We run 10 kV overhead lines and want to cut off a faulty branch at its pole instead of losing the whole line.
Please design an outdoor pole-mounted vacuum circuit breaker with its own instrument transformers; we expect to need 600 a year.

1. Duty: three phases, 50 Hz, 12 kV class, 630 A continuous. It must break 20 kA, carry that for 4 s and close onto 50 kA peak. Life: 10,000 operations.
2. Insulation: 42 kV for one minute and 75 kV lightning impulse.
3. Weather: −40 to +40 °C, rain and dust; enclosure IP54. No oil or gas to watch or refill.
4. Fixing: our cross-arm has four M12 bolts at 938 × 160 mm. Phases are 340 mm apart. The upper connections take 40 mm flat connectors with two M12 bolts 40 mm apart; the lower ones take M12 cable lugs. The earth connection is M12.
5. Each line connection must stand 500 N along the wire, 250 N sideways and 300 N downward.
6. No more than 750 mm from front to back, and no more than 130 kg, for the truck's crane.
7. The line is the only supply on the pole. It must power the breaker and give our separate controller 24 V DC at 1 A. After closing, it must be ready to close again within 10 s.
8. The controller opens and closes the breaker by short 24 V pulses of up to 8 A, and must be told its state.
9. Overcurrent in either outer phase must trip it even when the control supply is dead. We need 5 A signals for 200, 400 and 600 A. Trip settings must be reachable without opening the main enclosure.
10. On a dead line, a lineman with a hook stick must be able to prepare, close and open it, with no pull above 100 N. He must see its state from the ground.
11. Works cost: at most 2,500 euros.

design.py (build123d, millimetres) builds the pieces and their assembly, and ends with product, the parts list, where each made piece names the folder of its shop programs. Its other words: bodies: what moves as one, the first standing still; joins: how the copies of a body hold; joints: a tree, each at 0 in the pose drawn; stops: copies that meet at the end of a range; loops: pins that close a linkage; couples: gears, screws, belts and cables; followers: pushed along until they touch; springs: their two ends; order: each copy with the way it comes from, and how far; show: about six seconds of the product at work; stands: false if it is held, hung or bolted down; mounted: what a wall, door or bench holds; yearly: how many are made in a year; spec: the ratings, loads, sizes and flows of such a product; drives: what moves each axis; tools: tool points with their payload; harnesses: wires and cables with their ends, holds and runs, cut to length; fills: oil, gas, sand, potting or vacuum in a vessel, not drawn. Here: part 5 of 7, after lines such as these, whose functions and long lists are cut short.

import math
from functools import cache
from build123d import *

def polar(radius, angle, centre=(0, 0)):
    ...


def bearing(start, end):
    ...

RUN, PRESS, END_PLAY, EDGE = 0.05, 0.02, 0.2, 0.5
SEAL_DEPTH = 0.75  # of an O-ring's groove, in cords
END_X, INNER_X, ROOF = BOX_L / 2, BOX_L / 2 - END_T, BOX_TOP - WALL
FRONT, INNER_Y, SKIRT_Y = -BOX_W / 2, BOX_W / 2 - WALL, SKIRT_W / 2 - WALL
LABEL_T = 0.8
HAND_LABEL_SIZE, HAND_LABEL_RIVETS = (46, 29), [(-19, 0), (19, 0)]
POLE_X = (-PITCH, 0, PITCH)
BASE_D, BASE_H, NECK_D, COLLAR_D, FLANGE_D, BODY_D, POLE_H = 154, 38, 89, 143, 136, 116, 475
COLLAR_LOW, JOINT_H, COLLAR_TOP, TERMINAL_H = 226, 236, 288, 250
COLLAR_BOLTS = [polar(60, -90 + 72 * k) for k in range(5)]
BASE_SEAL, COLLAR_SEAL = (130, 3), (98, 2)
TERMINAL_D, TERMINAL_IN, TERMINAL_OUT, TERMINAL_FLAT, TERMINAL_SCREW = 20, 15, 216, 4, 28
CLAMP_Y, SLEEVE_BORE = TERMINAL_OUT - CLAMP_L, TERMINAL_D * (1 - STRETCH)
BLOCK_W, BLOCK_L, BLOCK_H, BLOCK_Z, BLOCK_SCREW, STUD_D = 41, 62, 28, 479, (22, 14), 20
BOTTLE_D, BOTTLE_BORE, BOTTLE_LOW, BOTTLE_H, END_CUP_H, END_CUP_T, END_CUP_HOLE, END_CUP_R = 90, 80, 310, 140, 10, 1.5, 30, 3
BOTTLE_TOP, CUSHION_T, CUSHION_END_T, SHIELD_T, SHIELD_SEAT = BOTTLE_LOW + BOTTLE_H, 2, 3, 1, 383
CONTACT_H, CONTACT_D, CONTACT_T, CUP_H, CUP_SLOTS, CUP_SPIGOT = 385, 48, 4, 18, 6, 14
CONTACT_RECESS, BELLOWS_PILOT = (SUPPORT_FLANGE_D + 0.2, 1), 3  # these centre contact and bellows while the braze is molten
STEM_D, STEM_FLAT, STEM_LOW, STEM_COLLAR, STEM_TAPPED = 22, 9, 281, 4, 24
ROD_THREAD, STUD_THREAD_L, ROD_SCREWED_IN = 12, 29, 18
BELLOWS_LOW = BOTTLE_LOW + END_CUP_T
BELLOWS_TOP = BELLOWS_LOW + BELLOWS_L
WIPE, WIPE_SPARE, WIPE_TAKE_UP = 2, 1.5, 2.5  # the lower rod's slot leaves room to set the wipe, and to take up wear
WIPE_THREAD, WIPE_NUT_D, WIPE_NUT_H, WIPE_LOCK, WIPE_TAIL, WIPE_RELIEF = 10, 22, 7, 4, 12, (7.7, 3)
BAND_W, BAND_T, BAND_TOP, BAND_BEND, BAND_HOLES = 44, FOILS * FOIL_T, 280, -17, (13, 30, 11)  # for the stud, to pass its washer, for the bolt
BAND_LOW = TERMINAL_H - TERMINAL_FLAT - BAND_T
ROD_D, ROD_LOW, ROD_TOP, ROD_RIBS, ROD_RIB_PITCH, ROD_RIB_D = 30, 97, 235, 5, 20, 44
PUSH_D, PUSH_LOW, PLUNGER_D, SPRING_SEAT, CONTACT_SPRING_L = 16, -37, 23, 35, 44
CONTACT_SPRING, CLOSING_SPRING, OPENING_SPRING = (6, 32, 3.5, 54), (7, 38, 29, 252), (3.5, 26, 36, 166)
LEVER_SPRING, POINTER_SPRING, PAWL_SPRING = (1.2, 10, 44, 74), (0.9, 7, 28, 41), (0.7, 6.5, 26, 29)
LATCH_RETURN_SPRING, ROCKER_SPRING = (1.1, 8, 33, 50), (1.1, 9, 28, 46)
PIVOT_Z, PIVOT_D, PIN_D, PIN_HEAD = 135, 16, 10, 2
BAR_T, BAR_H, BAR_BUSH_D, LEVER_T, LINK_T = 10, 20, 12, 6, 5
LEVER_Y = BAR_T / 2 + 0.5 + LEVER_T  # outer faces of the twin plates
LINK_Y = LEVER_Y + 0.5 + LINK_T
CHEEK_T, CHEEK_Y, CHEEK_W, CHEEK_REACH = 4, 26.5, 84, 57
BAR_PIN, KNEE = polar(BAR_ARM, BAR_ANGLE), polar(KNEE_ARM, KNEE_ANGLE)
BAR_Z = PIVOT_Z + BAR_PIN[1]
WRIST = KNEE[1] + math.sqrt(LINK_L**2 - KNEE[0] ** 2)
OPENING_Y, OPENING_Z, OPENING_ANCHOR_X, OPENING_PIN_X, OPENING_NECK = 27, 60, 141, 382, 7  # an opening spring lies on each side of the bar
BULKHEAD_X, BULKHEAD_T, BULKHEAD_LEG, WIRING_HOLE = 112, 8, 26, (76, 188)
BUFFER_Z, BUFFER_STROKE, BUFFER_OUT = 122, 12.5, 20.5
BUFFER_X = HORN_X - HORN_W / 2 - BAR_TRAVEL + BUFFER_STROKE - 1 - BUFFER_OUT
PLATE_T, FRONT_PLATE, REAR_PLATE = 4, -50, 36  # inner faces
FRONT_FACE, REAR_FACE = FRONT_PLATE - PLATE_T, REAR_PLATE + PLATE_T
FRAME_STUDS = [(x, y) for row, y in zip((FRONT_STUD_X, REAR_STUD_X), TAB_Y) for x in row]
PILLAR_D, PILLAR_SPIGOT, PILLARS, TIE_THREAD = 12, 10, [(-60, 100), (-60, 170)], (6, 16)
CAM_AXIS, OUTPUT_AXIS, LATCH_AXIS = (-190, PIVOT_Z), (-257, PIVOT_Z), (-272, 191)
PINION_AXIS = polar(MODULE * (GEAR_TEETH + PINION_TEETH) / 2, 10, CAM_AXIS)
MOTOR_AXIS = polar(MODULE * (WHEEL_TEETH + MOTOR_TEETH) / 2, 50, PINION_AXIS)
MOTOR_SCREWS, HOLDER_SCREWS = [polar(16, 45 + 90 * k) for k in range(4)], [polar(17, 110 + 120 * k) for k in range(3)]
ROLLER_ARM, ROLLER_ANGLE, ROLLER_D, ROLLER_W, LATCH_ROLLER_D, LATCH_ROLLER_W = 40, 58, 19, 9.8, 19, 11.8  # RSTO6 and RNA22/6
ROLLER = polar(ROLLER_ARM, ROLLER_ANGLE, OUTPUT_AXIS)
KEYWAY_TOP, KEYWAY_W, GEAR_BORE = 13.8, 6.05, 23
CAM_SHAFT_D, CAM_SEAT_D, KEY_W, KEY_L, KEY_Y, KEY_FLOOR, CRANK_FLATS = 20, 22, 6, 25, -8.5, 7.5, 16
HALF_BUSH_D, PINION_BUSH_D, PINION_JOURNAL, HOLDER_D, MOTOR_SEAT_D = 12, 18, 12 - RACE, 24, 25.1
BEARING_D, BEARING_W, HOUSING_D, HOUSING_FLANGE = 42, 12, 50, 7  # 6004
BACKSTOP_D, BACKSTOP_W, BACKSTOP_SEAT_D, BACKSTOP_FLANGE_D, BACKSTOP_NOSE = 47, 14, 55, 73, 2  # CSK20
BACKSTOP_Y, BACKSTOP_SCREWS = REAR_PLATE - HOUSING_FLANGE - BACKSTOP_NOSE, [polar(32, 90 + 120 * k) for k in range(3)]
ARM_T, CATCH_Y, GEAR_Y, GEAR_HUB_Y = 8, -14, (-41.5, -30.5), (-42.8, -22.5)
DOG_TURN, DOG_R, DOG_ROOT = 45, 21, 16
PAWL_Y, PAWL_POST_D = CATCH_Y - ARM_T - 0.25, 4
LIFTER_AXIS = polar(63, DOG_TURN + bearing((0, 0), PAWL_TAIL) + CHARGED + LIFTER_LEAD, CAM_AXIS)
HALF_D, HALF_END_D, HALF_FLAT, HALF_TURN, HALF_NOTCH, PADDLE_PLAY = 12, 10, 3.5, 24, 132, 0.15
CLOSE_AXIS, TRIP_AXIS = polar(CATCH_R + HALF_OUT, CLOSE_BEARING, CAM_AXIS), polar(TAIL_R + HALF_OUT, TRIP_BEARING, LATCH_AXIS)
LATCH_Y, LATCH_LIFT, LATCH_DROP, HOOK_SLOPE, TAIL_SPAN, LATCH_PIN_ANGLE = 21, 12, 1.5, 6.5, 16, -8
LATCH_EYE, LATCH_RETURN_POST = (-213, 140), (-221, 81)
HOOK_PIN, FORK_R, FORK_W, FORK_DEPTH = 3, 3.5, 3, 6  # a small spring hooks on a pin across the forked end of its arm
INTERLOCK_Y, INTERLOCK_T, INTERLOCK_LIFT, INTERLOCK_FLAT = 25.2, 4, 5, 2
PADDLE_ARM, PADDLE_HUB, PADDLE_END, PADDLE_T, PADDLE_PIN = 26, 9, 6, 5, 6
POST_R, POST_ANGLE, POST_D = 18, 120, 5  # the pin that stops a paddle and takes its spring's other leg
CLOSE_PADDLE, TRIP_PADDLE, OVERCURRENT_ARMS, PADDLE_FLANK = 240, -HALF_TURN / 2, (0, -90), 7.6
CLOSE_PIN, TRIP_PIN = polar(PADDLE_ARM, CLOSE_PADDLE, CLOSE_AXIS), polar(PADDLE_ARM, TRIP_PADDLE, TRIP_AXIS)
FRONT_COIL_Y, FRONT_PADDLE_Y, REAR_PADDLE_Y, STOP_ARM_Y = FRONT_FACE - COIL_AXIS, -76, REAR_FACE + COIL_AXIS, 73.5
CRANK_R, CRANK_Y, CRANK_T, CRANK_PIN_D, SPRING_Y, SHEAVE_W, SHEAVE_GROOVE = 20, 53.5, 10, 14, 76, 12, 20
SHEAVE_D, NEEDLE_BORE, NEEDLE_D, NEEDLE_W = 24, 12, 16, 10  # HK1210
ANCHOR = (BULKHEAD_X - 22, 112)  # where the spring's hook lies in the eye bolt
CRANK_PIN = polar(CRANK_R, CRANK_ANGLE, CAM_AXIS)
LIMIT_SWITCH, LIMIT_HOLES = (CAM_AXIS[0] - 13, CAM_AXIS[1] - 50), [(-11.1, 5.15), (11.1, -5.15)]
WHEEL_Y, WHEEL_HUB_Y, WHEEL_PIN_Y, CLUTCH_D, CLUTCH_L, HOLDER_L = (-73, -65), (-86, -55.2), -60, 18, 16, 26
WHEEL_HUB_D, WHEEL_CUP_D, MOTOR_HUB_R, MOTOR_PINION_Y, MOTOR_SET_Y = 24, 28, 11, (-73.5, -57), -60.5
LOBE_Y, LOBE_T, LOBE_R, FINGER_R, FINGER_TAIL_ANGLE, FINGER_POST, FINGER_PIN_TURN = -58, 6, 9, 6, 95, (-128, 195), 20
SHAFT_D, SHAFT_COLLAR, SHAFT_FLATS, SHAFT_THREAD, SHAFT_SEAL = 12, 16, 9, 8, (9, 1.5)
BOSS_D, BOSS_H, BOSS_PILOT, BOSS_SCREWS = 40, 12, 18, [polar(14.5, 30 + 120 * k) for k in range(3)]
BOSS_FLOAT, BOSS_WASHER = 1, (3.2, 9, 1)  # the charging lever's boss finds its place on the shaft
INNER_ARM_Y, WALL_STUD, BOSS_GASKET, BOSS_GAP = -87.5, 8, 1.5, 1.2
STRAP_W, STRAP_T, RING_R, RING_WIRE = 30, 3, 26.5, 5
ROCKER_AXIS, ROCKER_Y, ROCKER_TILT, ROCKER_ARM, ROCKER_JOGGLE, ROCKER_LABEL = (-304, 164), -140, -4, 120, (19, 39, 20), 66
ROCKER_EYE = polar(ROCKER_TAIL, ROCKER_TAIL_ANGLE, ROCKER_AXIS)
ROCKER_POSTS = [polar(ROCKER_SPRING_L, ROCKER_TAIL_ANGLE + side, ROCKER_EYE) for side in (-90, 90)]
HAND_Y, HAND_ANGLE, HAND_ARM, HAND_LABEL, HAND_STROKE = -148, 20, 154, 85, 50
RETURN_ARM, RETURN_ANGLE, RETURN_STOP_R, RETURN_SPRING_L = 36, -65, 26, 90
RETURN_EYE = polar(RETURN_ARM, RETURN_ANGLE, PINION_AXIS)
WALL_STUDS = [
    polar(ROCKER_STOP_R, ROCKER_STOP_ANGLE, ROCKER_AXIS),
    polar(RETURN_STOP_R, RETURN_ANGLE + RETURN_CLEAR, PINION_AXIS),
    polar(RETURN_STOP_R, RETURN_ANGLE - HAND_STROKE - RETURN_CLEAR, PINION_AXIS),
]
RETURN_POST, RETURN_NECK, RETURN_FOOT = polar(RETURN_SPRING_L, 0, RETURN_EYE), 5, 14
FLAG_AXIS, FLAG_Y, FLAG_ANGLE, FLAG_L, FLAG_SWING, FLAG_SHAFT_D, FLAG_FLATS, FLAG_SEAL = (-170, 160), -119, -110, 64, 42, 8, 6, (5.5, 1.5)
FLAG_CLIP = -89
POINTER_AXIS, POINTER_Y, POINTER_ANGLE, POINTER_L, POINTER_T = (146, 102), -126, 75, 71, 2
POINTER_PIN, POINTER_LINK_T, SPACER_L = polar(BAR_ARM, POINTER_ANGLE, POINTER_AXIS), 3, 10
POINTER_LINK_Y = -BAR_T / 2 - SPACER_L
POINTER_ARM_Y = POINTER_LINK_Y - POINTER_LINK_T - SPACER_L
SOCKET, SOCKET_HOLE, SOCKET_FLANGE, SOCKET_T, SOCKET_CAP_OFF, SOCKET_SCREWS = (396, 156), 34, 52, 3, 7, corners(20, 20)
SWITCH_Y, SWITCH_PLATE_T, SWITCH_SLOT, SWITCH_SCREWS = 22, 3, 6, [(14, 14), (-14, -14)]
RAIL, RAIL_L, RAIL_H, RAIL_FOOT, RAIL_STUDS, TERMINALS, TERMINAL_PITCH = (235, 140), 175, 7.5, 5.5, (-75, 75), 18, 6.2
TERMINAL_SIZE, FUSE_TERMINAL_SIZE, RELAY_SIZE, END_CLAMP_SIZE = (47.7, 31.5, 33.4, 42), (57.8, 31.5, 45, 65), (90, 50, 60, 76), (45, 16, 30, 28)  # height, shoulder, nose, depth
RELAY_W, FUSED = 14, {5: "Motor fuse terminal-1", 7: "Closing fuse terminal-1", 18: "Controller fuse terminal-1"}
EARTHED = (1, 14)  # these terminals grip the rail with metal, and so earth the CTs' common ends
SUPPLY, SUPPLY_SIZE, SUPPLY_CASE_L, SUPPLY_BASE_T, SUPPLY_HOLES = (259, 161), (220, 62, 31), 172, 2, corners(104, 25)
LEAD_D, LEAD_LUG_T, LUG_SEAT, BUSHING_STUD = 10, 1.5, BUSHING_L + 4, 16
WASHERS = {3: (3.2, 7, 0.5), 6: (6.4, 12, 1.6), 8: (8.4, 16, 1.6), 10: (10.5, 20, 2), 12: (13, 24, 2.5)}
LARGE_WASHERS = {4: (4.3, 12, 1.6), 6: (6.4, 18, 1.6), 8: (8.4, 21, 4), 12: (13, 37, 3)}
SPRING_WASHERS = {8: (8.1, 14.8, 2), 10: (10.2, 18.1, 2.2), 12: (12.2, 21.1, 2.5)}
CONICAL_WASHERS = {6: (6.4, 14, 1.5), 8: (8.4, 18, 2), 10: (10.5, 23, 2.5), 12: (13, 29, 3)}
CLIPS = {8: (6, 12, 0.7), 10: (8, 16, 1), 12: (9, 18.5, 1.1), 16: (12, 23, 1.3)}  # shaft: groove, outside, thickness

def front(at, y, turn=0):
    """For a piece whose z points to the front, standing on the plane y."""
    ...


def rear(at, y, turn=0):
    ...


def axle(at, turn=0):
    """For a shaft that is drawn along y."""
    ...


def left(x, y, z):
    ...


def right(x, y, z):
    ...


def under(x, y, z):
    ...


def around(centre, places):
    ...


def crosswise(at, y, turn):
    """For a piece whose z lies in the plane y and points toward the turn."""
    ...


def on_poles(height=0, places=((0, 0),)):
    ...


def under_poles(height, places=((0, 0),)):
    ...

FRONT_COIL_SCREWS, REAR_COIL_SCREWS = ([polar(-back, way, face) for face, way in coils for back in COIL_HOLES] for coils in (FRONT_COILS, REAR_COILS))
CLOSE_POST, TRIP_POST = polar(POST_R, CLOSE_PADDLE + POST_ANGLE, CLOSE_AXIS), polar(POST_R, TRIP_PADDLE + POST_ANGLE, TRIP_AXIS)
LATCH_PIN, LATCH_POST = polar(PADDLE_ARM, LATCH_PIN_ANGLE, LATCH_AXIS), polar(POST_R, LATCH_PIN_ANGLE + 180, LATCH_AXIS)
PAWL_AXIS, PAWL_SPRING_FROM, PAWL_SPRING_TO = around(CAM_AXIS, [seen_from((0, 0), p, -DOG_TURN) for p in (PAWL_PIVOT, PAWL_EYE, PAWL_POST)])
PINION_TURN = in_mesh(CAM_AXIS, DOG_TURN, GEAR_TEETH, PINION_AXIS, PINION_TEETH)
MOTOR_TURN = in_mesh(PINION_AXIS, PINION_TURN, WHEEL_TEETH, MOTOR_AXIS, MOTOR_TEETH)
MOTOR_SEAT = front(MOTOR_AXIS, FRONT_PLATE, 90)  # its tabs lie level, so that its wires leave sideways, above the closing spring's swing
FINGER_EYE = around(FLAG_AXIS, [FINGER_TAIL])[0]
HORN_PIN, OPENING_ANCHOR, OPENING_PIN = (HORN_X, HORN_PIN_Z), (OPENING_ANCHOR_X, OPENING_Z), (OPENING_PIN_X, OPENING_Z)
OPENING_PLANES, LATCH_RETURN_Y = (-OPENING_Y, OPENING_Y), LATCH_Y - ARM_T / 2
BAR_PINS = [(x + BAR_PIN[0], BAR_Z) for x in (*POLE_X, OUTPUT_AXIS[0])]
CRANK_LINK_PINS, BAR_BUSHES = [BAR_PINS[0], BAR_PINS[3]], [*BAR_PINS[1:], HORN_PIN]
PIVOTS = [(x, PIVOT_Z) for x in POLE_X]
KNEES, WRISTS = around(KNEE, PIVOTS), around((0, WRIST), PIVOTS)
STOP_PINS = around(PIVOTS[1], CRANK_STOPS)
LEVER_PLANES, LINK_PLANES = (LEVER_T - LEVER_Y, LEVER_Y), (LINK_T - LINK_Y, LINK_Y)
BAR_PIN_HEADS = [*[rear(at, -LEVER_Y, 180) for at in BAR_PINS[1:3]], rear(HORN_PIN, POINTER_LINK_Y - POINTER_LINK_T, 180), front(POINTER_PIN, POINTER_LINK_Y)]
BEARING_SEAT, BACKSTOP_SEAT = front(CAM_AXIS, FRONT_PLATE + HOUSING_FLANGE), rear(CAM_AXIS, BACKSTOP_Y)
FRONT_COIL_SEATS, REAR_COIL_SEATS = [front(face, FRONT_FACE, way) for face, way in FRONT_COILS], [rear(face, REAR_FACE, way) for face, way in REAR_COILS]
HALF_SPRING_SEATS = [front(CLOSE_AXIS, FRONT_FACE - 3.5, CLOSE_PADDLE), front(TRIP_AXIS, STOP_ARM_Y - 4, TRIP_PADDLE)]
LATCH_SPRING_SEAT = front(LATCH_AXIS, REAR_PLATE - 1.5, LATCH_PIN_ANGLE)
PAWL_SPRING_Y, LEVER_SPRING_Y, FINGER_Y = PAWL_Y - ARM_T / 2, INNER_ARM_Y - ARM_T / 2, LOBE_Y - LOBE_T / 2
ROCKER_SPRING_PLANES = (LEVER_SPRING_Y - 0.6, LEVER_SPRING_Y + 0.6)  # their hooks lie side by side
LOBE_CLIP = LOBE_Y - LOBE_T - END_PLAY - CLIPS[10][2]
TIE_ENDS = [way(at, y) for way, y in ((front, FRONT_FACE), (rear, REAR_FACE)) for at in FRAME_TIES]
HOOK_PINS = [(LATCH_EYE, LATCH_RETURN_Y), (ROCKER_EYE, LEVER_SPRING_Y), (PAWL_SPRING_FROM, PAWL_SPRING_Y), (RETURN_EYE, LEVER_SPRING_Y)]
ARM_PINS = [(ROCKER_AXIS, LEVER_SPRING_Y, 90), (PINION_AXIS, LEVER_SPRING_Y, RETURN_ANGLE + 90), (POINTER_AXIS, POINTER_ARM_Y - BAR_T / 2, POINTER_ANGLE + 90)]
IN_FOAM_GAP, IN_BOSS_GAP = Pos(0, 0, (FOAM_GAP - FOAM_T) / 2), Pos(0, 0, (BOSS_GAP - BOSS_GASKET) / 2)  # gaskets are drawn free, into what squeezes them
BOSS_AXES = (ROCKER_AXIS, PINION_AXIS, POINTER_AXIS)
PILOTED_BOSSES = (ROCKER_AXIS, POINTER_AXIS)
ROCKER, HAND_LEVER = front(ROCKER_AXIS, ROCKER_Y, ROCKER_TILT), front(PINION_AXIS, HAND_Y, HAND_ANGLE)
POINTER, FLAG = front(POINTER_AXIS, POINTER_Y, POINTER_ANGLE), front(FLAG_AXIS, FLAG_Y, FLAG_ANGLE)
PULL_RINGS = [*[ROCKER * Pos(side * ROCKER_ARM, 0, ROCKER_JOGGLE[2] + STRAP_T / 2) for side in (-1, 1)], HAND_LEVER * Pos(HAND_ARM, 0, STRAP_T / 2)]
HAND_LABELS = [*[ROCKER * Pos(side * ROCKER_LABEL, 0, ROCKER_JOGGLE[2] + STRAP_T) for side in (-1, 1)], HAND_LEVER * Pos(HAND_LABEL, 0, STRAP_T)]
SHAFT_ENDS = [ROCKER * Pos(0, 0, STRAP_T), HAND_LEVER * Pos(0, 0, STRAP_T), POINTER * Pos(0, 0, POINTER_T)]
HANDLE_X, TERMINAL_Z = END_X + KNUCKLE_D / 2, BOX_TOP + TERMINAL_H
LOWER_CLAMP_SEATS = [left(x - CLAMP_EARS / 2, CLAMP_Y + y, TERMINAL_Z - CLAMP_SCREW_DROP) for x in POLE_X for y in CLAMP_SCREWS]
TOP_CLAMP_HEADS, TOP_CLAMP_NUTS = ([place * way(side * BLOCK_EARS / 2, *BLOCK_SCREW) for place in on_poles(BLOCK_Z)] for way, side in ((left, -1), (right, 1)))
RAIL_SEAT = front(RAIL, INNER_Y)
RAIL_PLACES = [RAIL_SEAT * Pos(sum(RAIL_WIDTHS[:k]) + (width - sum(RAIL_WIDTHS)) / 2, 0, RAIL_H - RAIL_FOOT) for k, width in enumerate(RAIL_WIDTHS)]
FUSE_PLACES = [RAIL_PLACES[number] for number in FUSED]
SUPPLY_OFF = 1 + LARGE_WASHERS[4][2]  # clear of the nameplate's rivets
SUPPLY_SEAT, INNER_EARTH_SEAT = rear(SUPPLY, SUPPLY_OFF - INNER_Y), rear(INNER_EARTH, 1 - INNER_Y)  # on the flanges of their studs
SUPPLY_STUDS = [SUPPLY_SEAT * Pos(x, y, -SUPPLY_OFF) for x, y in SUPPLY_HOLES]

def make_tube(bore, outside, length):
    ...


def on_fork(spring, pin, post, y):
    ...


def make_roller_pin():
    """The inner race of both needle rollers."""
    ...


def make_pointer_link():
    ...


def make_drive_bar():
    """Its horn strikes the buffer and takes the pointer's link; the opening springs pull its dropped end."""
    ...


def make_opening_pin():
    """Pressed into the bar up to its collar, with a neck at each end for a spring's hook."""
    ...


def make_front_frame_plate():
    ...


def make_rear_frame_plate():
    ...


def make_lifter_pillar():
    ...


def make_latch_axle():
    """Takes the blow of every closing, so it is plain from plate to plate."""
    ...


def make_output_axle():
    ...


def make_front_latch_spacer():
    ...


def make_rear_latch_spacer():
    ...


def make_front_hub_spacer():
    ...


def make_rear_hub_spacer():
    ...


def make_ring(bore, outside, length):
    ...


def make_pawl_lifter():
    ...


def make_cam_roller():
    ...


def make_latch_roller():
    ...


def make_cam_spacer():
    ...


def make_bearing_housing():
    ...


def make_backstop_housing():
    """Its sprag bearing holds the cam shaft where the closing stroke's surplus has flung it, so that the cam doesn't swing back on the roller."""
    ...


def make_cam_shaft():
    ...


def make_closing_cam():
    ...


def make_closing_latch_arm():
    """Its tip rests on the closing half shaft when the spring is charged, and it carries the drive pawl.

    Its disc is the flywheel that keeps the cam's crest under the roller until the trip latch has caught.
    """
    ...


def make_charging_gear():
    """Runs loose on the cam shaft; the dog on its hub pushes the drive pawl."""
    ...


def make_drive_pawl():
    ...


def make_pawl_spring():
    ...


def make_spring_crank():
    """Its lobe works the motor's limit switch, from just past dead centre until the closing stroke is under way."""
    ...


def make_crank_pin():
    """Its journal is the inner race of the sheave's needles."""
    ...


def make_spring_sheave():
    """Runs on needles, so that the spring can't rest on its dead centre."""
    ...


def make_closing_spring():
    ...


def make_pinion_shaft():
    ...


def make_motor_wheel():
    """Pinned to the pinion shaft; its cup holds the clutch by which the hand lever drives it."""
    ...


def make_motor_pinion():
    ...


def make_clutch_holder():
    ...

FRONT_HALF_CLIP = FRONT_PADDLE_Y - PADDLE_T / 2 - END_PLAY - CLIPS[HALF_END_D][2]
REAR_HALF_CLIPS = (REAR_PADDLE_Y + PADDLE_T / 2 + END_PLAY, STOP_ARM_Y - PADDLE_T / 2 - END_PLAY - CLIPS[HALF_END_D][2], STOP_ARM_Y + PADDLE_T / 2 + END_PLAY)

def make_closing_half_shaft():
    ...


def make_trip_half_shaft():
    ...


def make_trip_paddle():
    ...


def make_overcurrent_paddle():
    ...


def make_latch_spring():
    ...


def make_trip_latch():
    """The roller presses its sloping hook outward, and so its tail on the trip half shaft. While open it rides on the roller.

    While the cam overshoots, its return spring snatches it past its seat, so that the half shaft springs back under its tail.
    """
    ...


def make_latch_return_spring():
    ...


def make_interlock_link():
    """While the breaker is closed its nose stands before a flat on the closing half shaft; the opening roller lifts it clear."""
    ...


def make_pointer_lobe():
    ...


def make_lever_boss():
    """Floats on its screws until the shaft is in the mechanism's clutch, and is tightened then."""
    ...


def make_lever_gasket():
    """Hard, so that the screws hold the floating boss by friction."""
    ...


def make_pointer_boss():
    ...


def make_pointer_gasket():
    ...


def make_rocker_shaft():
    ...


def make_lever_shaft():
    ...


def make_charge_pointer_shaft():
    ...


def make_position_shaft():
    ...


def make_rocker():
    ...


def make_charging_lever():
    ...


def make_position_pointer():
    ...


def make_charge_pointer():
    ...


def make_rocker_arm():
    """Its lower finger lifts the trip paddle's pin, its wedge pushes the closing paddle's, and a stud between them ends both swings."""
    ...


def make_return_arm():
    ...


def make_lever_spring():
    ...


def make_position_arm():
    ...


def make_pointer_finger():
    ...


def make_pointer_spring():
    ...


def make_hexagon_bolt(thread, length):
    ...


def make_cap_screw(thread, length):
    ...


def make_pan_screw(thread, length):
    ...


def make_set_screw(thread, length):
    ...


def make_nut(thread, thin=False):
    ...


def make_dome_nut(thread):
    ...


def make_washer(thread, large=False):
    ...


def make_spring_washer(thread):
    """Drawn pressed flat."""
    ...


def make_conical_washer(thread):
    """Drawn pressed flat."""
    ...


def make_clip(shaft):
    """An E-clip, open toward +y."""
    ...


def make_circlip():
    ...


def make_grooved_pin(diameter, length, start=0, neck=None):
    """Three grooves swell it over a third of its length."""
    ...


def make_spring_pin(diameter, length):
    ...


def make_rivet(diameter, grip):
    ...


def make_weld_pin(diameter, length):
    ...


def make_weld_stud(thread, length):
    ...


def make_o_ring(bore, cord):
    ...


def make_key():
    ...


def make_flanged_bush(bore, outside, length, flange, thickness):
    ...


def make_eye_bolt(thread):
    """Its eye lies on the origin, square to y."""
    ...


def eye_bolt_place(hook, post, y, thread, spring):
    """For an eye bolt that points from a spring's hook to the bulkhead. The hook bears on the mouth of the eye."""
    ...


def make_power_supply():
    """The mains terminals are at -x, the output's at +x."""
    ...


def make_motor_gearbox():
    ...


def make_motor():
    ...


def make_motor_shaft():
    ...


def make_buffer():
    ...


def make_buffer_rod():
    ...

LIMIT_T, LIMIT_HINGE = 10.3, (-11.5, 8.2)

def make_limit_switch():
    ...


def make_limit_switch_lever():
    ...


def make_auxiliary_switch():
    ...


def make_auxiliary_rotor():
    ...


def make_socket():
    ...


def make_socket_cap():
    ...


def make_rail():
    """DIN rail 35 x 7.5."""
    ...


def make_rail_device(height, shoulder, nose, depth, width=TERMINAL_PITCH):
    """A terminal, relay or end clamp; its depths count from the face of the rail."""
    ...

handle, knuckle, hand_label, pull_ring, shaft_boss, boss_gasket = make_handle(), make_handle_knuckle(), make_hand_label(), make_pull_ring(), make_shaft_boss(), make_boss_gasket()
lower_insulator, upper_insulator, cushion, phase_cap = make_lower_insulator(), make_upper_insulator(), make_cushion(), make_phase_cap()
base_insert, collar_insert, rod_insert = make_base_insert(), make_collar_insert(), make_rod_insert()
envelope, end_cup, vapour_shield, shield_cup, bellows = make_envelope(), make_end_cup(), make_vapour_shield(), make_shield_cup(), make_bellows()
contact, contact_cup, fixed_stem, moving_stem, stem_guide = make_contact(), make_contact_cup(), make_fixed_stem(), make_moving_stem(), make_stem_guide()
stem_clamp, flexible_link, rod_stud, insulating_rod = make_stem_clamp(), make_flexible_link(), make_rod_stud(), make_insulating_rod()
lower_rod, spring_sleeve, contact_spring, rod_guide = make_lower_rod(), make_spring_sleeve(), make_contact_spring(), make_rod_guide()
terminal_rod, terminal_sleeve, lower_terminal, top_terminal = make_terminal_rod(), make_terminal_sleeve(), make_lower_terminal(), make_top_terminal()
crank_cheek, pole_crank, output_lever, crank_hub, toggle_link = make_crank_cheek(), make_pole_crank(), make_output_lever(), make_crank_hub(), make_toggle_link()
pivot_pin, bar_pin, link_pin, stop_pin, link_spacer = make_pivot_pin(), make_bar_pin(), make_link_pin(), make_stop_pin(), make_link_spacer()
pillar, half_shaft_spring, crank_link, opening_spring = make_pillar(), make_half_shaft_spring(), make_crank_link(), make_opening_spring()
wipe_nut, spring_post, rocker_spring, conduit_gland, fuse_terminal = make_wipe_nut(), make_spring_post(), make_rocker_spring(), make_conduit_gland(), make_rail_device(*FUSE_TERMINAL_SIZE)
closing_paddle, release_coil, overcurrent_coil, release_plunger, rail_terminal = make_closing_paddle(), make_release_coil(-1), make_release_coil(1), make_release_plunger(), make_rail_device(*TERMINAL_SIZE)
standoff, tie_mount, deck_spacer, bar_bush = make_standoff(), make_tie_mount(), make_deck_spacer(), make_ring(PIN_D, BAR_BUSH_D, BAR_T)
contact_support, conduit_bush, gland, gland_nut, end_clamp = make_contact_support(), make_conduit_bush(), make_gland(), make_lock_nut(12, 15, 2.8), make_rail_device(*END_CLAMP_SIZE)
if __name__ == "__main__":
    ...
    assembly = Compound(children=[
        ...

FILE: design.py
        *[place * collar_insert for place in on_poles(JOINT_H, COLLAR_BOLTS)],  # Collar insert
        *[place * make_washer(8) for place in under_poles(COLLAR_LOW, COLLAR_BOLTS)],  # Collar washer
        *[place * make_cap_screw(8, 25) for place in under_poles(COLLAR_LOW - WASHERS[8][2], COLLAR_BOLTS)],  # Collar screw
        *[place * make_o_ring(*COLLAR_SEAL) for place in on_poles(JOINT_H - SEAL_DEPTH * COLLAR_SEAL[1] / 2)],  # Collar seal
        *[place * cushion for place in on_poles()],  # Cushion
        *[place * envelope for place in on_poles(BOTTLE_LOW + END_CUP_H)],  # Envelope
        *[place * end_cup for place in on_poles(BOTTLE_LOW) + under_poles(BOTTLE_TOP)],  # End cup
        *[place * vapour_shield for place in on_poles(SHIELD_SEAT)],  # Vapour shield
        *[place * shield_cup for place in under_poles(BELLOWS_TOP + SHIELD_T) + under_poles(BOTTLE_TOP - END_CUP_T - STEM_COLLAR)],  # Shield cup
        *[place * contact_cup for place in on_poles(CONTACT_H - CONTACT_T - CUP_H) + under_poles(CONTACT_H + CONTACT_T + CUP_H)],  # Contact cup
        *[place * contact_support for place in under_poles(CONTACT_H - CONTACT_T + CONTACT_RECESS[1]) + on_poles(CONTACT_H + CONTACT_T - CONTACT_RECESS[1])],  # Contact support
        *[place * contact for place in on_poles(CONTACT_H - CONTACT_T) + under_poles(CONTACT_H + CONTACT_T)],  # Contact
        *[place * fixed_stem for place in on_poles()],  # Fixed stem
        *[place * moving_stem for place in on_poles()],  # Moving stem
        *[place * bellows for place in on_poles(BELLOWS_LOW)],  # Bellows
        *[place * stem_guide for place in on_poles(BOTTLE_LOW)],  # Stem guide
        *[place * stem_clamp for place in on_poles(BAND_TOP)],  # Stem clamp
        *[place * flexible_link for place in on_poles(BAND_LOW)],  # Flexible link
        *[place * make_conical_washer(10) for place in under_poles(BAND_LOW, [(0, TERMINAL_SCREW)])],  # Link washer
        *[place * make_hexagon_bolt(10, 20) for place in under_poles(BAND_LOW - CONICAL_WASHERS[10][2], [(0, TERMINAL_SCREW)])],  # Link bolt
        *[place * make_conical_washer(ROD_THREAD) for place in under_poles(BAND_TOP - BAND_T)],  # Stud washer
        *[place * rod_stud for place in on_poles(ROD_TOP)],  # Rod stud
        *[place * insulating_rod for place in on_poles(ROD_LOW)],  # Insulating rod
        *[place * rod_insert for place in on_poles(ROD_LOW)],  # Rod insert
        *[place * make_nut(12, thin=True) for place in under_poles(ROD_LOW)],  # Rod lock nut
        *[place * make_nut(12, thin=True) for place in on_poles(SPRING_SEAT + CONTACT_SPRING_L + LARGE_WASHERS[12][2])],  # Spring nut
        *[place * make_washer(12, large=True) for place in on_poles(SPRING_SEAT + CONTACT_SPRING_L)],  # Seat washer
        *[place * lower_rod for place in on_poles()],  # Lower rod
        *[place * contact_spring for place in on_poles(SPRING_SEAT)],  # Contact spring
        *[place * spring_sleeve for place in on_poles()],  # Spring sleeve
        *[place * wipe_nut for place in under_poles(PUSH_LOW - WIPE)],  # Wipe nut
        *[place * left(-WIPE_NUT_D / 2, 0, 0) * make_set_screw(WIPE_LOCK, 6) for place in on_poles(PUSH_LOW - WIPE - WIPE_NUT_H / 2)],  # Wipe set screw
        *[place * rod_guide for place in on_poles()],  # Rod guide
        *[place * terminal_rod for place in on_poles(TERMINAL_H)],  # Terminal rod
        *[rear((x, TERMINAL_Z), COLLAR_D / 2) * terminal_sleeve for x in POLE_X],  # Terminal sleeve
        *[Pos(x, CLAMP_Y, TERMINAL_Z) * lower_terminal for x in POLE_X],  # Lower terminal
        *[place * make_conical_washer(6) for place in LOWER_CLAMP_SEATS],  # Lower clamp washer
        *[place * Pos(0, 0, CONICAL_WASHERS[6][2]) * make_cap_screw(6, 25) for place in LOWER_CLAMP_SEATS],  # Lower clamp screw
        *[place * top_terminal for place in on_poles(BLOCK_Z)],  # Top terminal
        *[place * make_conical_washer(8) for place in TOP_CLAMP_HEADS + TOP_CLAMP_NUTS],  # Top clamp washer
        *[place * Pos(0, 0, CONICAL_WASHERS[8][2]) * make_hexagon_bolt(8, 30) for place in TOP_CLAMP_HEADS],  # Top clamp screw
        *[place * Pos(0, 0, CONICAL_WASHERS[8][2]) * make_nut(8) for place in TOP_CLAMP_NUTS],  # Top clamp nut
        on_poles(BLOCK_Z)[0] * phase_cap,  # Yellow phase cap-1
        on_poles(BLOCK_Z)[1] * phase_cap,  # Green phase cap-1
        on_poles(BLOCK_Z)[2] * phase_cap,  # Red phase cap-1

        *[Location((x, 0, PIVOT_Z), (0, 0, turn)) * front((0, 0), CHEEK_T - CHEEK_Y) * crank_cheek for x in POLE_X for turn in (0, 180)],  # Crank cheek
        *[front(at, y) * pole_crank for at in PIVOTS for y in LEVER_PLANES],  # Pole crank
        *[front(OUTPUT_AXIS, y) * output_lever for y in LEVER_PLANES],  # Output lever
        *[axle(at) * crank_hub for at in (*PIVOTS, OUTPUT_AXIS)],  # Crank hub
        *[rear(at, -CHEEK_Y) * pivot_pin for at in PIVOTS],  # Pivot pin
        *[rear(at, CHEEK_Y + END_PLAY, 180) * make_clip(PIVOT_D) for at in PIVOTS],  # Pivot clip
        *[front(at, y, bearing(KNEE, (0, WRIST))) * toggle_link for at in KNEES for y in LINK_PLANES],  # Toggle link
        *[rear(at, -LINK_Y) * link_pin for at in KNEES + WRISTS + CRANK_LINK_PINS],  # Link pin
        *[rear(at, LINK_Y + END_PLAY, 90) * make_clip(PIN_D) for at in KNEES + WRISTS + CRANK_LINK_PINS],  # Link clip
        *[rear(at, -CHEEK_Y) * stop_pin for at in STOP_PINS],  # Stop pin
        *[rear(at, CHEEK_Y + END_PLAY, 180) * make_clip(PIN_D) for at in STOP_PINS],  # Stop clip
        front((0, BAR_Z), BAR_T / 2) * make_drive_bar(),  # Drive bar-1
        *[front(BAR_PINS[0], y) * crank_link for y in LINK_PLANES],  # Crank link
        *[front(at, y) * bar_bush for at, y in zip((*BAR_BUSHES, POINTER_PIN), [BAR_T / 2] * 4 + [POINTER_ARM_Y])],  # Bar bush
        *[place * bar_pin for place in BAR_PIN_HEADS],  # Bar pin
        *[place * Pos(0, 0, 2 * LEVER_Y + END_PLAY) * make_clip(PIN_D) for place in BAR_PIN_HEADS],  # Bar clip
        *[rear(at, y) * link_spacer for at, y in ((HORN_PIN, POINTER_LINK_Y), (POINTER_PIN, POINTER_ARM_Y))],  # Link spacer
        front(HORN_PIN, POINTER_LINK_Y, bearing(HORN_PIN, POINTER_PIN)) * make_pointer_link(),  # Pointer link-1
        axle(OPENING_PIN) * make_opening_pin(),  # Opening pin-1
        *[crosswise(OPENING_ANCHOR, y, 0) * opening_spring for y in OPENING_PLANES],  # Opening spring
        *[eye_bolt_place(OPENING_ANCHOR, OPENING_PIN, y, 8, OPENING_SPRING) * make_eye_bolt(8) for y in OPENING_PLANES],  # Tension bolt
        *[left(BULKHEAD_X, y, OPENING_Z) * make_nut(8) for y in OPENING_PLANES],  # Tension nut
        *[right(BULKHEAD_X + BULKHEAD_T, y, OPENING_Z) * make_nut(8, thin=True) for y in OPENING_PLANES],  # Tension lock nut
        right(BUFFER_X, 0, BUFFER_Z) * make_buffer(),  # Buffer-1
        right(BUFFER_X, 0, BUFFER_Z) * make_buffer_rod(),  # Buffer rod-1
        right(BULKHEAD_X + BULKHEAD_T, 0, BUFFER_Z) * make_nut(14, thin=True),  # Buffer nut-1

        front((0, 0), FRONT_PLATE) * make_front_frame_plate(),  # Front frame plate-1

        front((0, 0), REAR_FACE) * make_rear_frame_plate(),  # Rear frame plate-1
        *[under(x, y, ROOF) * make_weld_stud(8, 16) for x, y in FRAME_STUDS],  # Frame stud
        *[under(x, y, ROOF - PLATE_T) * make_spring_washer(8) for x, y in FRAME_STUDS],  # Frame washer
        *[under(x, y, ROOF - PLATE_T - SPRING_WASHERS[8][2]) * make_nut(8) for x, y in FRAME_STUDS],  # Frame nut
        *[axle(at) * pillar for at in PILLARS],  # Pillar
        axle(LIFTER_AXIS) * make_lifter_pillar(),  # Lifter pillar-1
        axle(LATCH_AXIS) * make_latch_axle(),  # Latch axle-1
        axle(OUTPUT_AXIS) * make_output_axle(),  # Output axle-1
        rear(LATCH_AXIS, FRONT_PLATE + END_PLAY) * make_front_latch_spacer(),  # Front latch spacer-1
        front(LATCH_AXIS, REAR_PLATE - END_PLAY) * make_rear_latch_spacer(),  # Rear latch spacer-1
        rear(OUTPUT_AXIS, FRONT_PLATE + END_PLAY) * make_front_hub_spacer(),  # Front hub spacer-1
        front(OUTPUT_AXIS, REAR_PLATE - END_PLAY) * make_rear_hub_spacer(),  # Rear hub spacer-1
        *[place * make_washer(6, large=True) for place in TIE_ENDS],  # Tie washer
        *[place * Pos(0, 0, LARGE_WASHERS[6][2]) * make_hexagon_bolt(6, 16) for place in TIE_ENDS],  # Tie screw
        front(LIFTER_AXIS, PAWL_Y - 1) * make_pawl_lifter(),  # Pawl lifter-1
        BEARING_SEAT * make_bearing_housing(),  # Bearing housing-1
        BEARING_SEAT * make_tube(27.1, BEARING_D, BEARING_W),  # Bearing outer ring-1
        BEARING_SEAT * make_tube(CAM_SHAFT_D, 27, BEARING_W),  # Bearing inner ring-1
        BACKSTOP_SEAT * make_backstop_housing(),  # Backstop housing-1
        BACKSTOP_SEAT * make_tube(29.1, BACKSTOP_D, BACKSTOP_W),  # Backstop outer ring-1
        BACKSTOP_SEAT * make_tube(CAM_SHAFT_D, 29, BACKSTOP_W),  # Backstop inner ring-1
        *[front(at, REAR_PLATE - HOUSING_FLANGE) * make_cap_screw(4, 12) for at in around(CAM_AXIS, BACKSTOP_SCREWS)],  # Backstop screw
        axle(CAM_AXIS) * make_cam_shaft(),  # Cam shaft-1
        left(CAM_AXIS[0] - KEY_FLOOR, KEY_Y, CAM_AXIS[1]) * make_key(),  # Cam key-1
        front(CAM_AXIS, BAR_T / 2) * make_closing_cam(),  # Closing cam-1
        front(CAM_AXIS, -BAR_T / 2) * make_cam_spacer(),  # Cam spacer-1
        front(CAM_AXIS, CATCH_Y) * make_closing_latch_arm(),  # Closing latch arm-1
        front(PAWL_AXIS, CATCH_Y) * make_grooved_pin(PADDLE_PIN, 16),  # Pawl pin-1
        front(PAWL_SPRING_TO, CATCH_Y) * make_grooved_pin(PAWL_POST_D, 16, neck=CATCH_Y - PAWL_SPRING_Y),  # Pawl post-1
        front(CAM_AXIS, PAWL_Y, DOG_TURN) * make_drive_pawl(),  # Drive pawl-1
        on_fork(PAWL_SPRING, PAWL_SPRING_FROM, PAWL_SPRING_TO, PAWL_SPRING_Y) * make_pawl_spring(),  # Pawl spring-1
        front(CAM_AXIS, GEAR_HUB_Y[1], DOG_TURN) * make_charging_gear(),  # Charging gear-1
        front(CAM_AXIS, GEAR_HUB_Y[1]) * make_tube(CAM_SHAFT_D, GEAR_BORE, 20),  # Gear bush-1
        front(CAM_AXIS, CRANK_Y) * make_spring_crank(),  # Spring crank-1
        rear(CAM_AXIS, CRANK_Y) * make_circlip(),  # Crank circlip-1
        axle(CRANK_PIN) * make_crank_pin(),  # Crank pin-1
        front(CRANK_PIN, SPRING_Y + SHEAVE_W / 2) * make_spring_sheave(),  # Spring sheave-1
        front(CRANK_PIN, SPRING_Y + NEEDLE_W / 2) * make_ring(NEEDLE_BORE, NEEDLE_D, NEEDLE_W),  # Sheave bearing-1
        rear(CRANK_PIN, SPRING_Y + SHEAVE_W / 2 + END_PLAY, 180) * make_clip(NEEDLE_BORE),  # Sheave clip-1
        crosswise(ANCHOR, SPRING_Y, bearing(ANCHOR, CRANK_PIN)) * make_closing_spring(),  # Closing spring-1
        eye_bolt_place(ANCHOR, CRANK_PIN, SPRING_Y, 10, CLOSING_SPRING) * make_eye_bolt(10),  # Anchor bolt-1
        left(BULKHEAD_X, SPRING_Y, ANCHOR[1]) * make_nut(10, thin=True),  # Anchor lock nut-1
        right(BULKHEAD_X + BULKHEAD_T, SPRING_Y, ANCHOR[1]) * make_nut(10),  # Anchor nut-1
        front(CAM_AXIS, LOBE_Y) * make_pointer_lobe(),  # Pointer lobe-1
        rear(CAM_AXIS, LOBE_CLIP, 180) * make_clip(10),  # Lobe clip-1
        axle(PINION_AXIS, PINION_TURN) * make_pinion_shaft(),  # Pinion shaft-1
        rear(PINION_AXIS, FRONT_PLATE) * make_flanged_bush(SHAFT_D, PINION_BUSH_D, 8, 24, 3),  # Pinion bush-1
        front(PINION_AXIS, WHEEL_HUB_Y[1], PINION_TURN) * make_motor_wheel(),  # Motor wheel-1
        crosswise(PINION_AXIS, WHEEL_PIN_Y, PINION_TURN) * Pos(0, 0, WHEEL_HUB_D / 2) * make_spring_pin(4, WHEEL_HUB_D),  # Wheel pin-1
        rear(PINION_AXIS, WHEEL_HUB_Y[0]) * make_ring(SHAFT_D, CLUTCH_D, CLUTCH_L),  # Drive clutch-1
        rear(PINION_AXIS, REAR_PLATE - ARM_T) * make_clutch_holder(),  # Clutch holder-1
        rear(PINION_AXIS, REAR_PLATE - ARM_T) * make_ring(SHAFT_D, CLUTCH_D, HOLDER_L),  # Holding clutch-1
        *[rear(at, REAR_FACE) * make_cap_screw(4, 12) for at in around(PINION_AXIS, HOLDER_SCREWS)],  # Holder screw
        MOTOR_SEAT * make_motor(),  # Motor-1
        MOTOR_SEAT * make_motor_gearbox(),  # Motor gearbox-1
        front(MOTOR_AXIS, FRONT_PLATE, MOTOR_TURN) * make_motor_shaft(),  # Motor shaft-1
        *[front(at, FRONT_FACE) * make_cap_screw(4, 10) for at in around(MOTOR_AXIS, MOTOR_SCREWS)],  # Motor screw
        front(MOTOR_AXIS, MOTOR_PINION_Y[1], MOTOR_TURN) * make_motor_pinion(),  # Motor pinion-1
        crosswise(polar(MOTOR_HUB_R, MOTOR_TURN, MOTOR_AXIS), MOTOR_SET_Y, MOTOR_TURN) * make_set_screw(5, 8),  # Pinion set screw-1
        axle(CLOSE_AXIS) * make_closing_half_shaft(),  # Closing half shaft-1
        axle(TRIP_AXIS) * make_trip_half_shaft(),  # Trip half shaft-1
        *[way(at, y) * make_flanged_bush(HALF_END_D, HALF_BUSH_D, 7, 18, 1) for way, y in ((rear, FRONT_PLATE), (front, REAR_PLATE)) for at in (CLOSE_AXIS, TRIP_AXIS)],  # Half shaft bush
        front(CLOSE_AXIS, FRONT_PADDLE_Y + PADDLE_T / 2, CLOSE_PADDLE) * closing_paddle,  # Closing paddle-1
        front(TRIP_AXIS, FRONT_PADDLE_Y + PADDLE_T / 2, TRIP_PADDLE) * make_trip_paddle(),  # Trip paddle-1
        front(TRIP_AXIS, REAR_PADDLE_Y + PADDLE_T / 2, TRIP_PADDLE) * make_overcurrent_paddle(),  # Overcurrent paddle-1
        front(TRIP_AXIS, STOP_ARM_Y + PADDLE_T / 2, TRIP_PADDLE) * closing_paddle,  # Trip stop arm-1
        *[place * make_clip(HALF_END_D) for place in [rear(at, FRONT_HALF_CLIP) for at in (CLOSE_AXIS, TRIP_AXIS)] + [rear(TRIP_AXIS, y, 90) for y in REAR_HALF_CLIPS]],  # Paddle clip
        *[front(at, FRONT_FACE - 4) * make_grooved_pin(PADDLE_PIN, 36, start=12) for at in (CLOSE_PIN, TRIP_PIN)],  # Paddle pin
        front(TRIP_PIN, STOP_ARM_Y + PADDLE_T / 2) * make_grooved_pin(PADDLE_PIN, 16),  # Stop arm pin-1
        front(CLOSE_POST, FRONT_PLATE) * make_grooved_pin(POST_D, 30),  # Closing post-1
        rear(TRIP_POST, REAR_PLATE) * make_grooved_pin(POST_D, 40),  # Trip post-1
        front(FINGER_POST, FRONT_PLATE) * make_grooved_pin(POST_D, 14, neck=FRONT_PLATE - FINGER_Y),  # Pointer post-1
        *[place * half_shaft_spring for place in HALF_SPRING_SEATS],  # Half shaft spring
        rear(TRIP_AXIS, REAR_HALF_CLIPS[0] + CLIPS[HALF_END_D][2]) * make_washer(10),  # Half shaft washer-1
        front(LATCH_AXIS, LATCH_Y) * make_trip_latch(),  # Trip latch-1
        front(LATCH_RETURN_POST, REAR_FACE) * make_grooved_pin(POST_D, 26, neck=REAR_FACE - LATCH_RETURN_Y),  # Latch return post-1
        *[front(at, y - ARM_T / 2) * make_spring_pin(HOOK_PIN, ARM_T) for at, y in HOOK_PINS],  # Hook pin
        on_fork(LATCH_RETURN_SPRING, LATCH_EYE, LATCH_RETURN_POST, LATCH_RETURN_Y) * make_latch_return_spring(),  # Latch return spring-1
        front(LATCH_AXIS, INTERLOCK_Y) * make_interlock_link(),  # Interlock link-1
        rear(LATCH_PIN, INTERLOCK_Y - INTERLOCK_T) * make_grooved_pin(PADDLE_PIN, 14),  # Interlock pin-1
        front(LATCH_POST, REAR_FACE) * make_grooved_pin(POST_D, 14),  # Latch post-1
        LATCH_SPRING_SEAT * make_latch_spring(),  # Latch spring-1
        rear(ROLLER, -LEVER_Y) * make_roller_pin(),  # Roller pin-1
        rear(ROLLER, -ROLLER_W / 2) * make_cam_roller(),  # Cam roller-1
        rear(ROLLER, LEVER_Y + END_PLAY) * make_latch_roller(),  # Latch roller-1
        rear(ROLLER, LEVER_Y + LATCH_ROLLER_W + 2 * END_PLAY) * make_clip(PIN_D),  # Roller clip-1
        *[place * release_coil for place in FRONT_COIL_SEATS],  # Release coil
        *[place * release_plunger for place in FRONT_COIL_SEATS],  # Release plunger
        *[place * overcurrent_coil for place in REAR_COIL_SEATS],  # Overcurrent coil
        *[place * release_plunger for place in REAR_COIL_SEATS],  # Overcurrent plunger
        *[rear(at, FRONT_PLATE) * make_hexagon_bolt(4, 8) for at in FRONT_COIL_SCREWS],  # Front coil screw
        *[front(at, REAR_PLATE) * make_hexagon_bolt(4, 8) for at in REAR_COIL_SCREWS],  # Rear coil screw

        *[front(at, FRONT) * IN_BOSS_GAP * boss_gasket for at in PILOTED_BOSSES],  # Boss gasket
        *[front(at, FRONT) * shaft_boss for at in PILOTED_BOSSES],  # Shaft boss
        *[front(at, FRONT - BOSS_H) * make_pan_screw(3, 16) for centre in PILOTED_BOSSES for at in around(centre, BOSS_SCREWS)],  # Boss screw
        front(PINION_AXIS, FRONT) * make_lever_gasket(),  # Lever gasket-1
        front(PINION_AXIS, FRONT) * make_lever_boss(),  # Lever boss-1
        *[front(at, FRONT - BOSS_H) * make_tube(*BOSS_WASHER) for at in around(PINION_AXIS, BOSS_SCREWS)],  # Lever boss washer
        *[front(at, FRONT - BOSS_H - BOSS_WASHER[2]) * make_pan_screw(3, 16) for at in around(PINION_AXIS, BOSS_SCREWS)],  # Lever boss screw
        front(FLAG_AXIS, FRONT) * IN_BOSS_GAP * make_pointer_gasket(),  # Pointer gasket-1
        front(FLAG_AXIS, FRONT) * make_pointer_boss(),  # Pointer boss-1
        rear(FLAG_AXIS, -INNER_Y) * make_nut(14, thin=True),  # Boss nut-1
        axle(ROCKER_AXIS, ROCKER_TILT) * make_rocker_shaft(),  # Rocker shaft-1
        axle(PINION_AXIS, HAND_ANGLE) * make_lever_shaft(),  # Lever shaft-1
        axle(POINTER_AXIS, POINTER_ANGLE) * make_position_shaft(),  # Position shaft-1
        axle(FLAG_AXIS, FLAG_ANGLE) * make_charge_pointer_shaft(),  # Charge pointer shaft-1
        *[front(at, FRONT - BOSS_H / 2) * make_o_ring(*SHAFT_SEAL) for at in BOSS_AXES],  # Shaft seal
        front(FLAG_AXIS, FRONT - BOSS_H / 2) * make_o_ring(*FLAG_SEAL),  # Pointer seal-1
        rear(FLAG_AXIS, FLAG_CLIP, 180) * make_clip(FLAG_SHAFT_D),  # Pointer clip-1
        ROCKER * make_rocker(),  # Rocker-1
        HAND_LEVER * make_charging_lever(),  # Charging lever-1
        POINTER * make_position_pointer(),  # Position pointer-1
        FLAG * make_charge_pointer(),  # Charge pointer-1
        *[place * pull_ring for place in PULL_RINGS],  # Pull ring
        HAND_LABELS[0] * hand_label,  # Open label-1
        HAND_LABELS[1] * hand_label,  # Close label-1
        HAND_LABELS[2] * hand_label,  # Charge label-1
        *[place * Pos(*at, LABEL_T) * make_rivet(2, STRAP_T + LABEL_T) for place in HAND_LABELS for at in HAND_LABEL_RIVETS],  # Label rivet
        *[place * make_washer(8) for place in SHAFT_ENDS],  # Shaft washer
        *[place * Pos(0, 0, WASHERS[8][2]) * make_dome_nut(8) for place in SHAFT_ENDS],  # Shaft nut
        FLAG * Pos(0, 0, POINTER_T) * make_washer(6),  # Pointer washer-1
        FLAG * Pos(0, 0, POINTER_T + WASHERS[6][2]) * make_dome_nut(6),  # Pointer nut-1
        front(ROCKER_AXIS, INNER_ARM_Y) * make_rocker_arm(),  # Rocker arm-1
        front(PINION_AXIS, INNER_ARM_Y, RETURN_ANGLE) * make_return_arm(),  # Return arm-1
        front(POINTER_AXIS, POINTER_ARM_Y, POINTER_ANGLE) * make_position_arm(),  # Position arm-1
        front(FLAG_AXIS, LOBE_Y) * make_pointer_finger(),  # Pointer finger-1
        *[crosswise(*pin) * Pos(0, 0, 10) * make_spring_pin(4, 20) for pin in ARM_PINS],  # Arm pin
        crosswise(FLAG_AXIS, FINGER_Y, FINGER_PIN_TURN) * Pos(0, 0, 6) * make_spring_pin(3, 12),  # Finger pin-1
        *[rear(at, -INNER_Y) * make_weld_pin(WALL_STUD, 12) for at in WALL_STUDS],  # Wall stud
        *[rear(at, -INNER_Y) * spring_post for at in (RETURN_POST, *ROCKER_POSTS)],  # Spring post
        *[on_fork(ROCKER_SPRING, ROCKER_EYE, at, y) * rocker_spring for at, y in zip(ROCKER_POSTS, ROCKER_SPRING_PLANES)],  # Rocker spring
        on_fork(LEVER_SPRING, RETURN_EYE, RETURN_POST, LEVER_SPRING_Y) * make_lever_spring(),  # Lever spring-1
        front(FINGER_EYE, LOBE_Y - LOBE_T) * make_spring_pin(HOOK_PIN, LOBE_T),  # Finger hook pin-1
        on_fork(POINTER_SPRING, FINGER_EYE, FINGER_POST, FINGER_Y) * make_pointer_spring(),  # Pointer spring-1

        front(LIMIT_SWITCH, REAR_FACE + LIMIT_T) * make_limit_switch(),  # Limit switch-1
        front(LIMIT_SWITCH, REAR_FACE + LIMIT_T) * make_limit_switch_lever(),  # Limit switch lever-1
        *[rear(at, REAR_FACE + LIMIT_T) * make_pan_screw(3, 20) for at in around(LIMIT_SWITCH, LIMIT_HOLES)],  # Limit screw
        *[front(at, REAR_PLATE) * make_washer(3) for at in around(LIMIT_SWITCH, LIMIT_HOLES)],  # Limit washer
        *[front(at, REAR_PLATE - WASHERS[3][2]) * make_nut(3) for at in around(LIMIT_SWITCH, LIMIT_HOLES)],  # Limit nut
        rear(POINTER_AXIS, SWITCH_Y) * make_auxiliary_switch(),  # Auxiliary switch-1
        rear(POINTER_AXIS, SWITCH_Y, POINTER_ANGLE) * make_auxiliary_rotor(),  # Auxiliary rotor-1
        *[front(at, SWITCH_Y - SWITCH_PLATE_T) * make_cap_screw(4, 10) for at in around(POINTER_AXIS, SWITCH_SCREWS)],  # Auxiliary screw
        front(SOCKET, FRONT) * make_socket(),  # Control socket-1
        front(SOCKET, FRONT - SOCKET_CAP_OFF) * make_socket_cap(),  # Socket cap-1
        *[front(at, FRONT - SOCKET_T) * make_pan_screw(4, 10) for at in around(SOCKET, SOCKET_SCREWS)],  # Socket screw
        *[rear(at, -INNER_Y) * make_nut(4) for at in around(SOCKET, SOCKET_SCREWS)],  # Socket nut
        RAIL_SEAT * make_rail(),  # Terminal rail-1
        *[RAIL_SEAT * Pos(x, 0, 0) * make_weld_stud(4, 8) for x in RAIL_STUDS],  # Rail stud
        *[RAIL_SEAT * Pos(x, 0, 1) * make_washer(4, large=True) for x in RAIL_STUDS],  # Rail washer
        *[RAIL_SEAT * Pos(x, 0, 1 + LARGE_WASHERS[4][2]) * make_nut(4) for x in RAIL_STUDS],  # Rail nut
        *[RAIL_PLACES[n] * rail_terminal for n in range(1, TERMINALS + 1) if n not in (*EARTHED, *FUSED)],  # Rail terminal
        *[RAIL_PLACES[n] * rail_terminal for n in EARTHED],  # Earth terminal
        FUSE_PLACES[0] * fuse_terminal,  # Motor fuse terminal-1
        FUSE_PLACES[1] * fuse_terminal,  # Closing fuse terminal-1
        FUSE_PLACES[2] * fuse_terminal,  # Controller fuse terminal-1
        RAIL_PLACES[-2] * make_rail_device(*RELAY_SIZE, RELAY_W),  # Anti-pump relay-1
        *[RAIL_PLACES[n] * end_clamp for n in (0, -1)],  # End clamp
        SUPPLY_SEAT * make_power_supply(),  # Power supply-1
        *[place * make_weld_stud(4, 10) for place in SUPPLY_STUDS],  # Mounting stud
        *[place * Pos(0, 0, 1) * make_washer(4, large=True) for place in SUPPLY_STUDS],  # Mounting washer
        *[place * Pos(0, 0, SUPPLY_OFF + SUPPLY_BASE_T) * make_nut(4) for place in SUPPLY_STUDS],  # Mounting nut
        INNER_EARTH_SEAT * Pos(0, 0, -1) * make_weld_stud(6, 12),  # Earth stud-1
        INNER_EARTH_SEAT * Pos(0, 0, LEAD_LUG_T) * make_washer(6),  # Earth stud washer-1
        INNER_EARTH_SEAT * Pos(0, 0, LEAD_LUG_T + WASHERS[6][2]) * make_nut(6),  # Earth stud nut-1
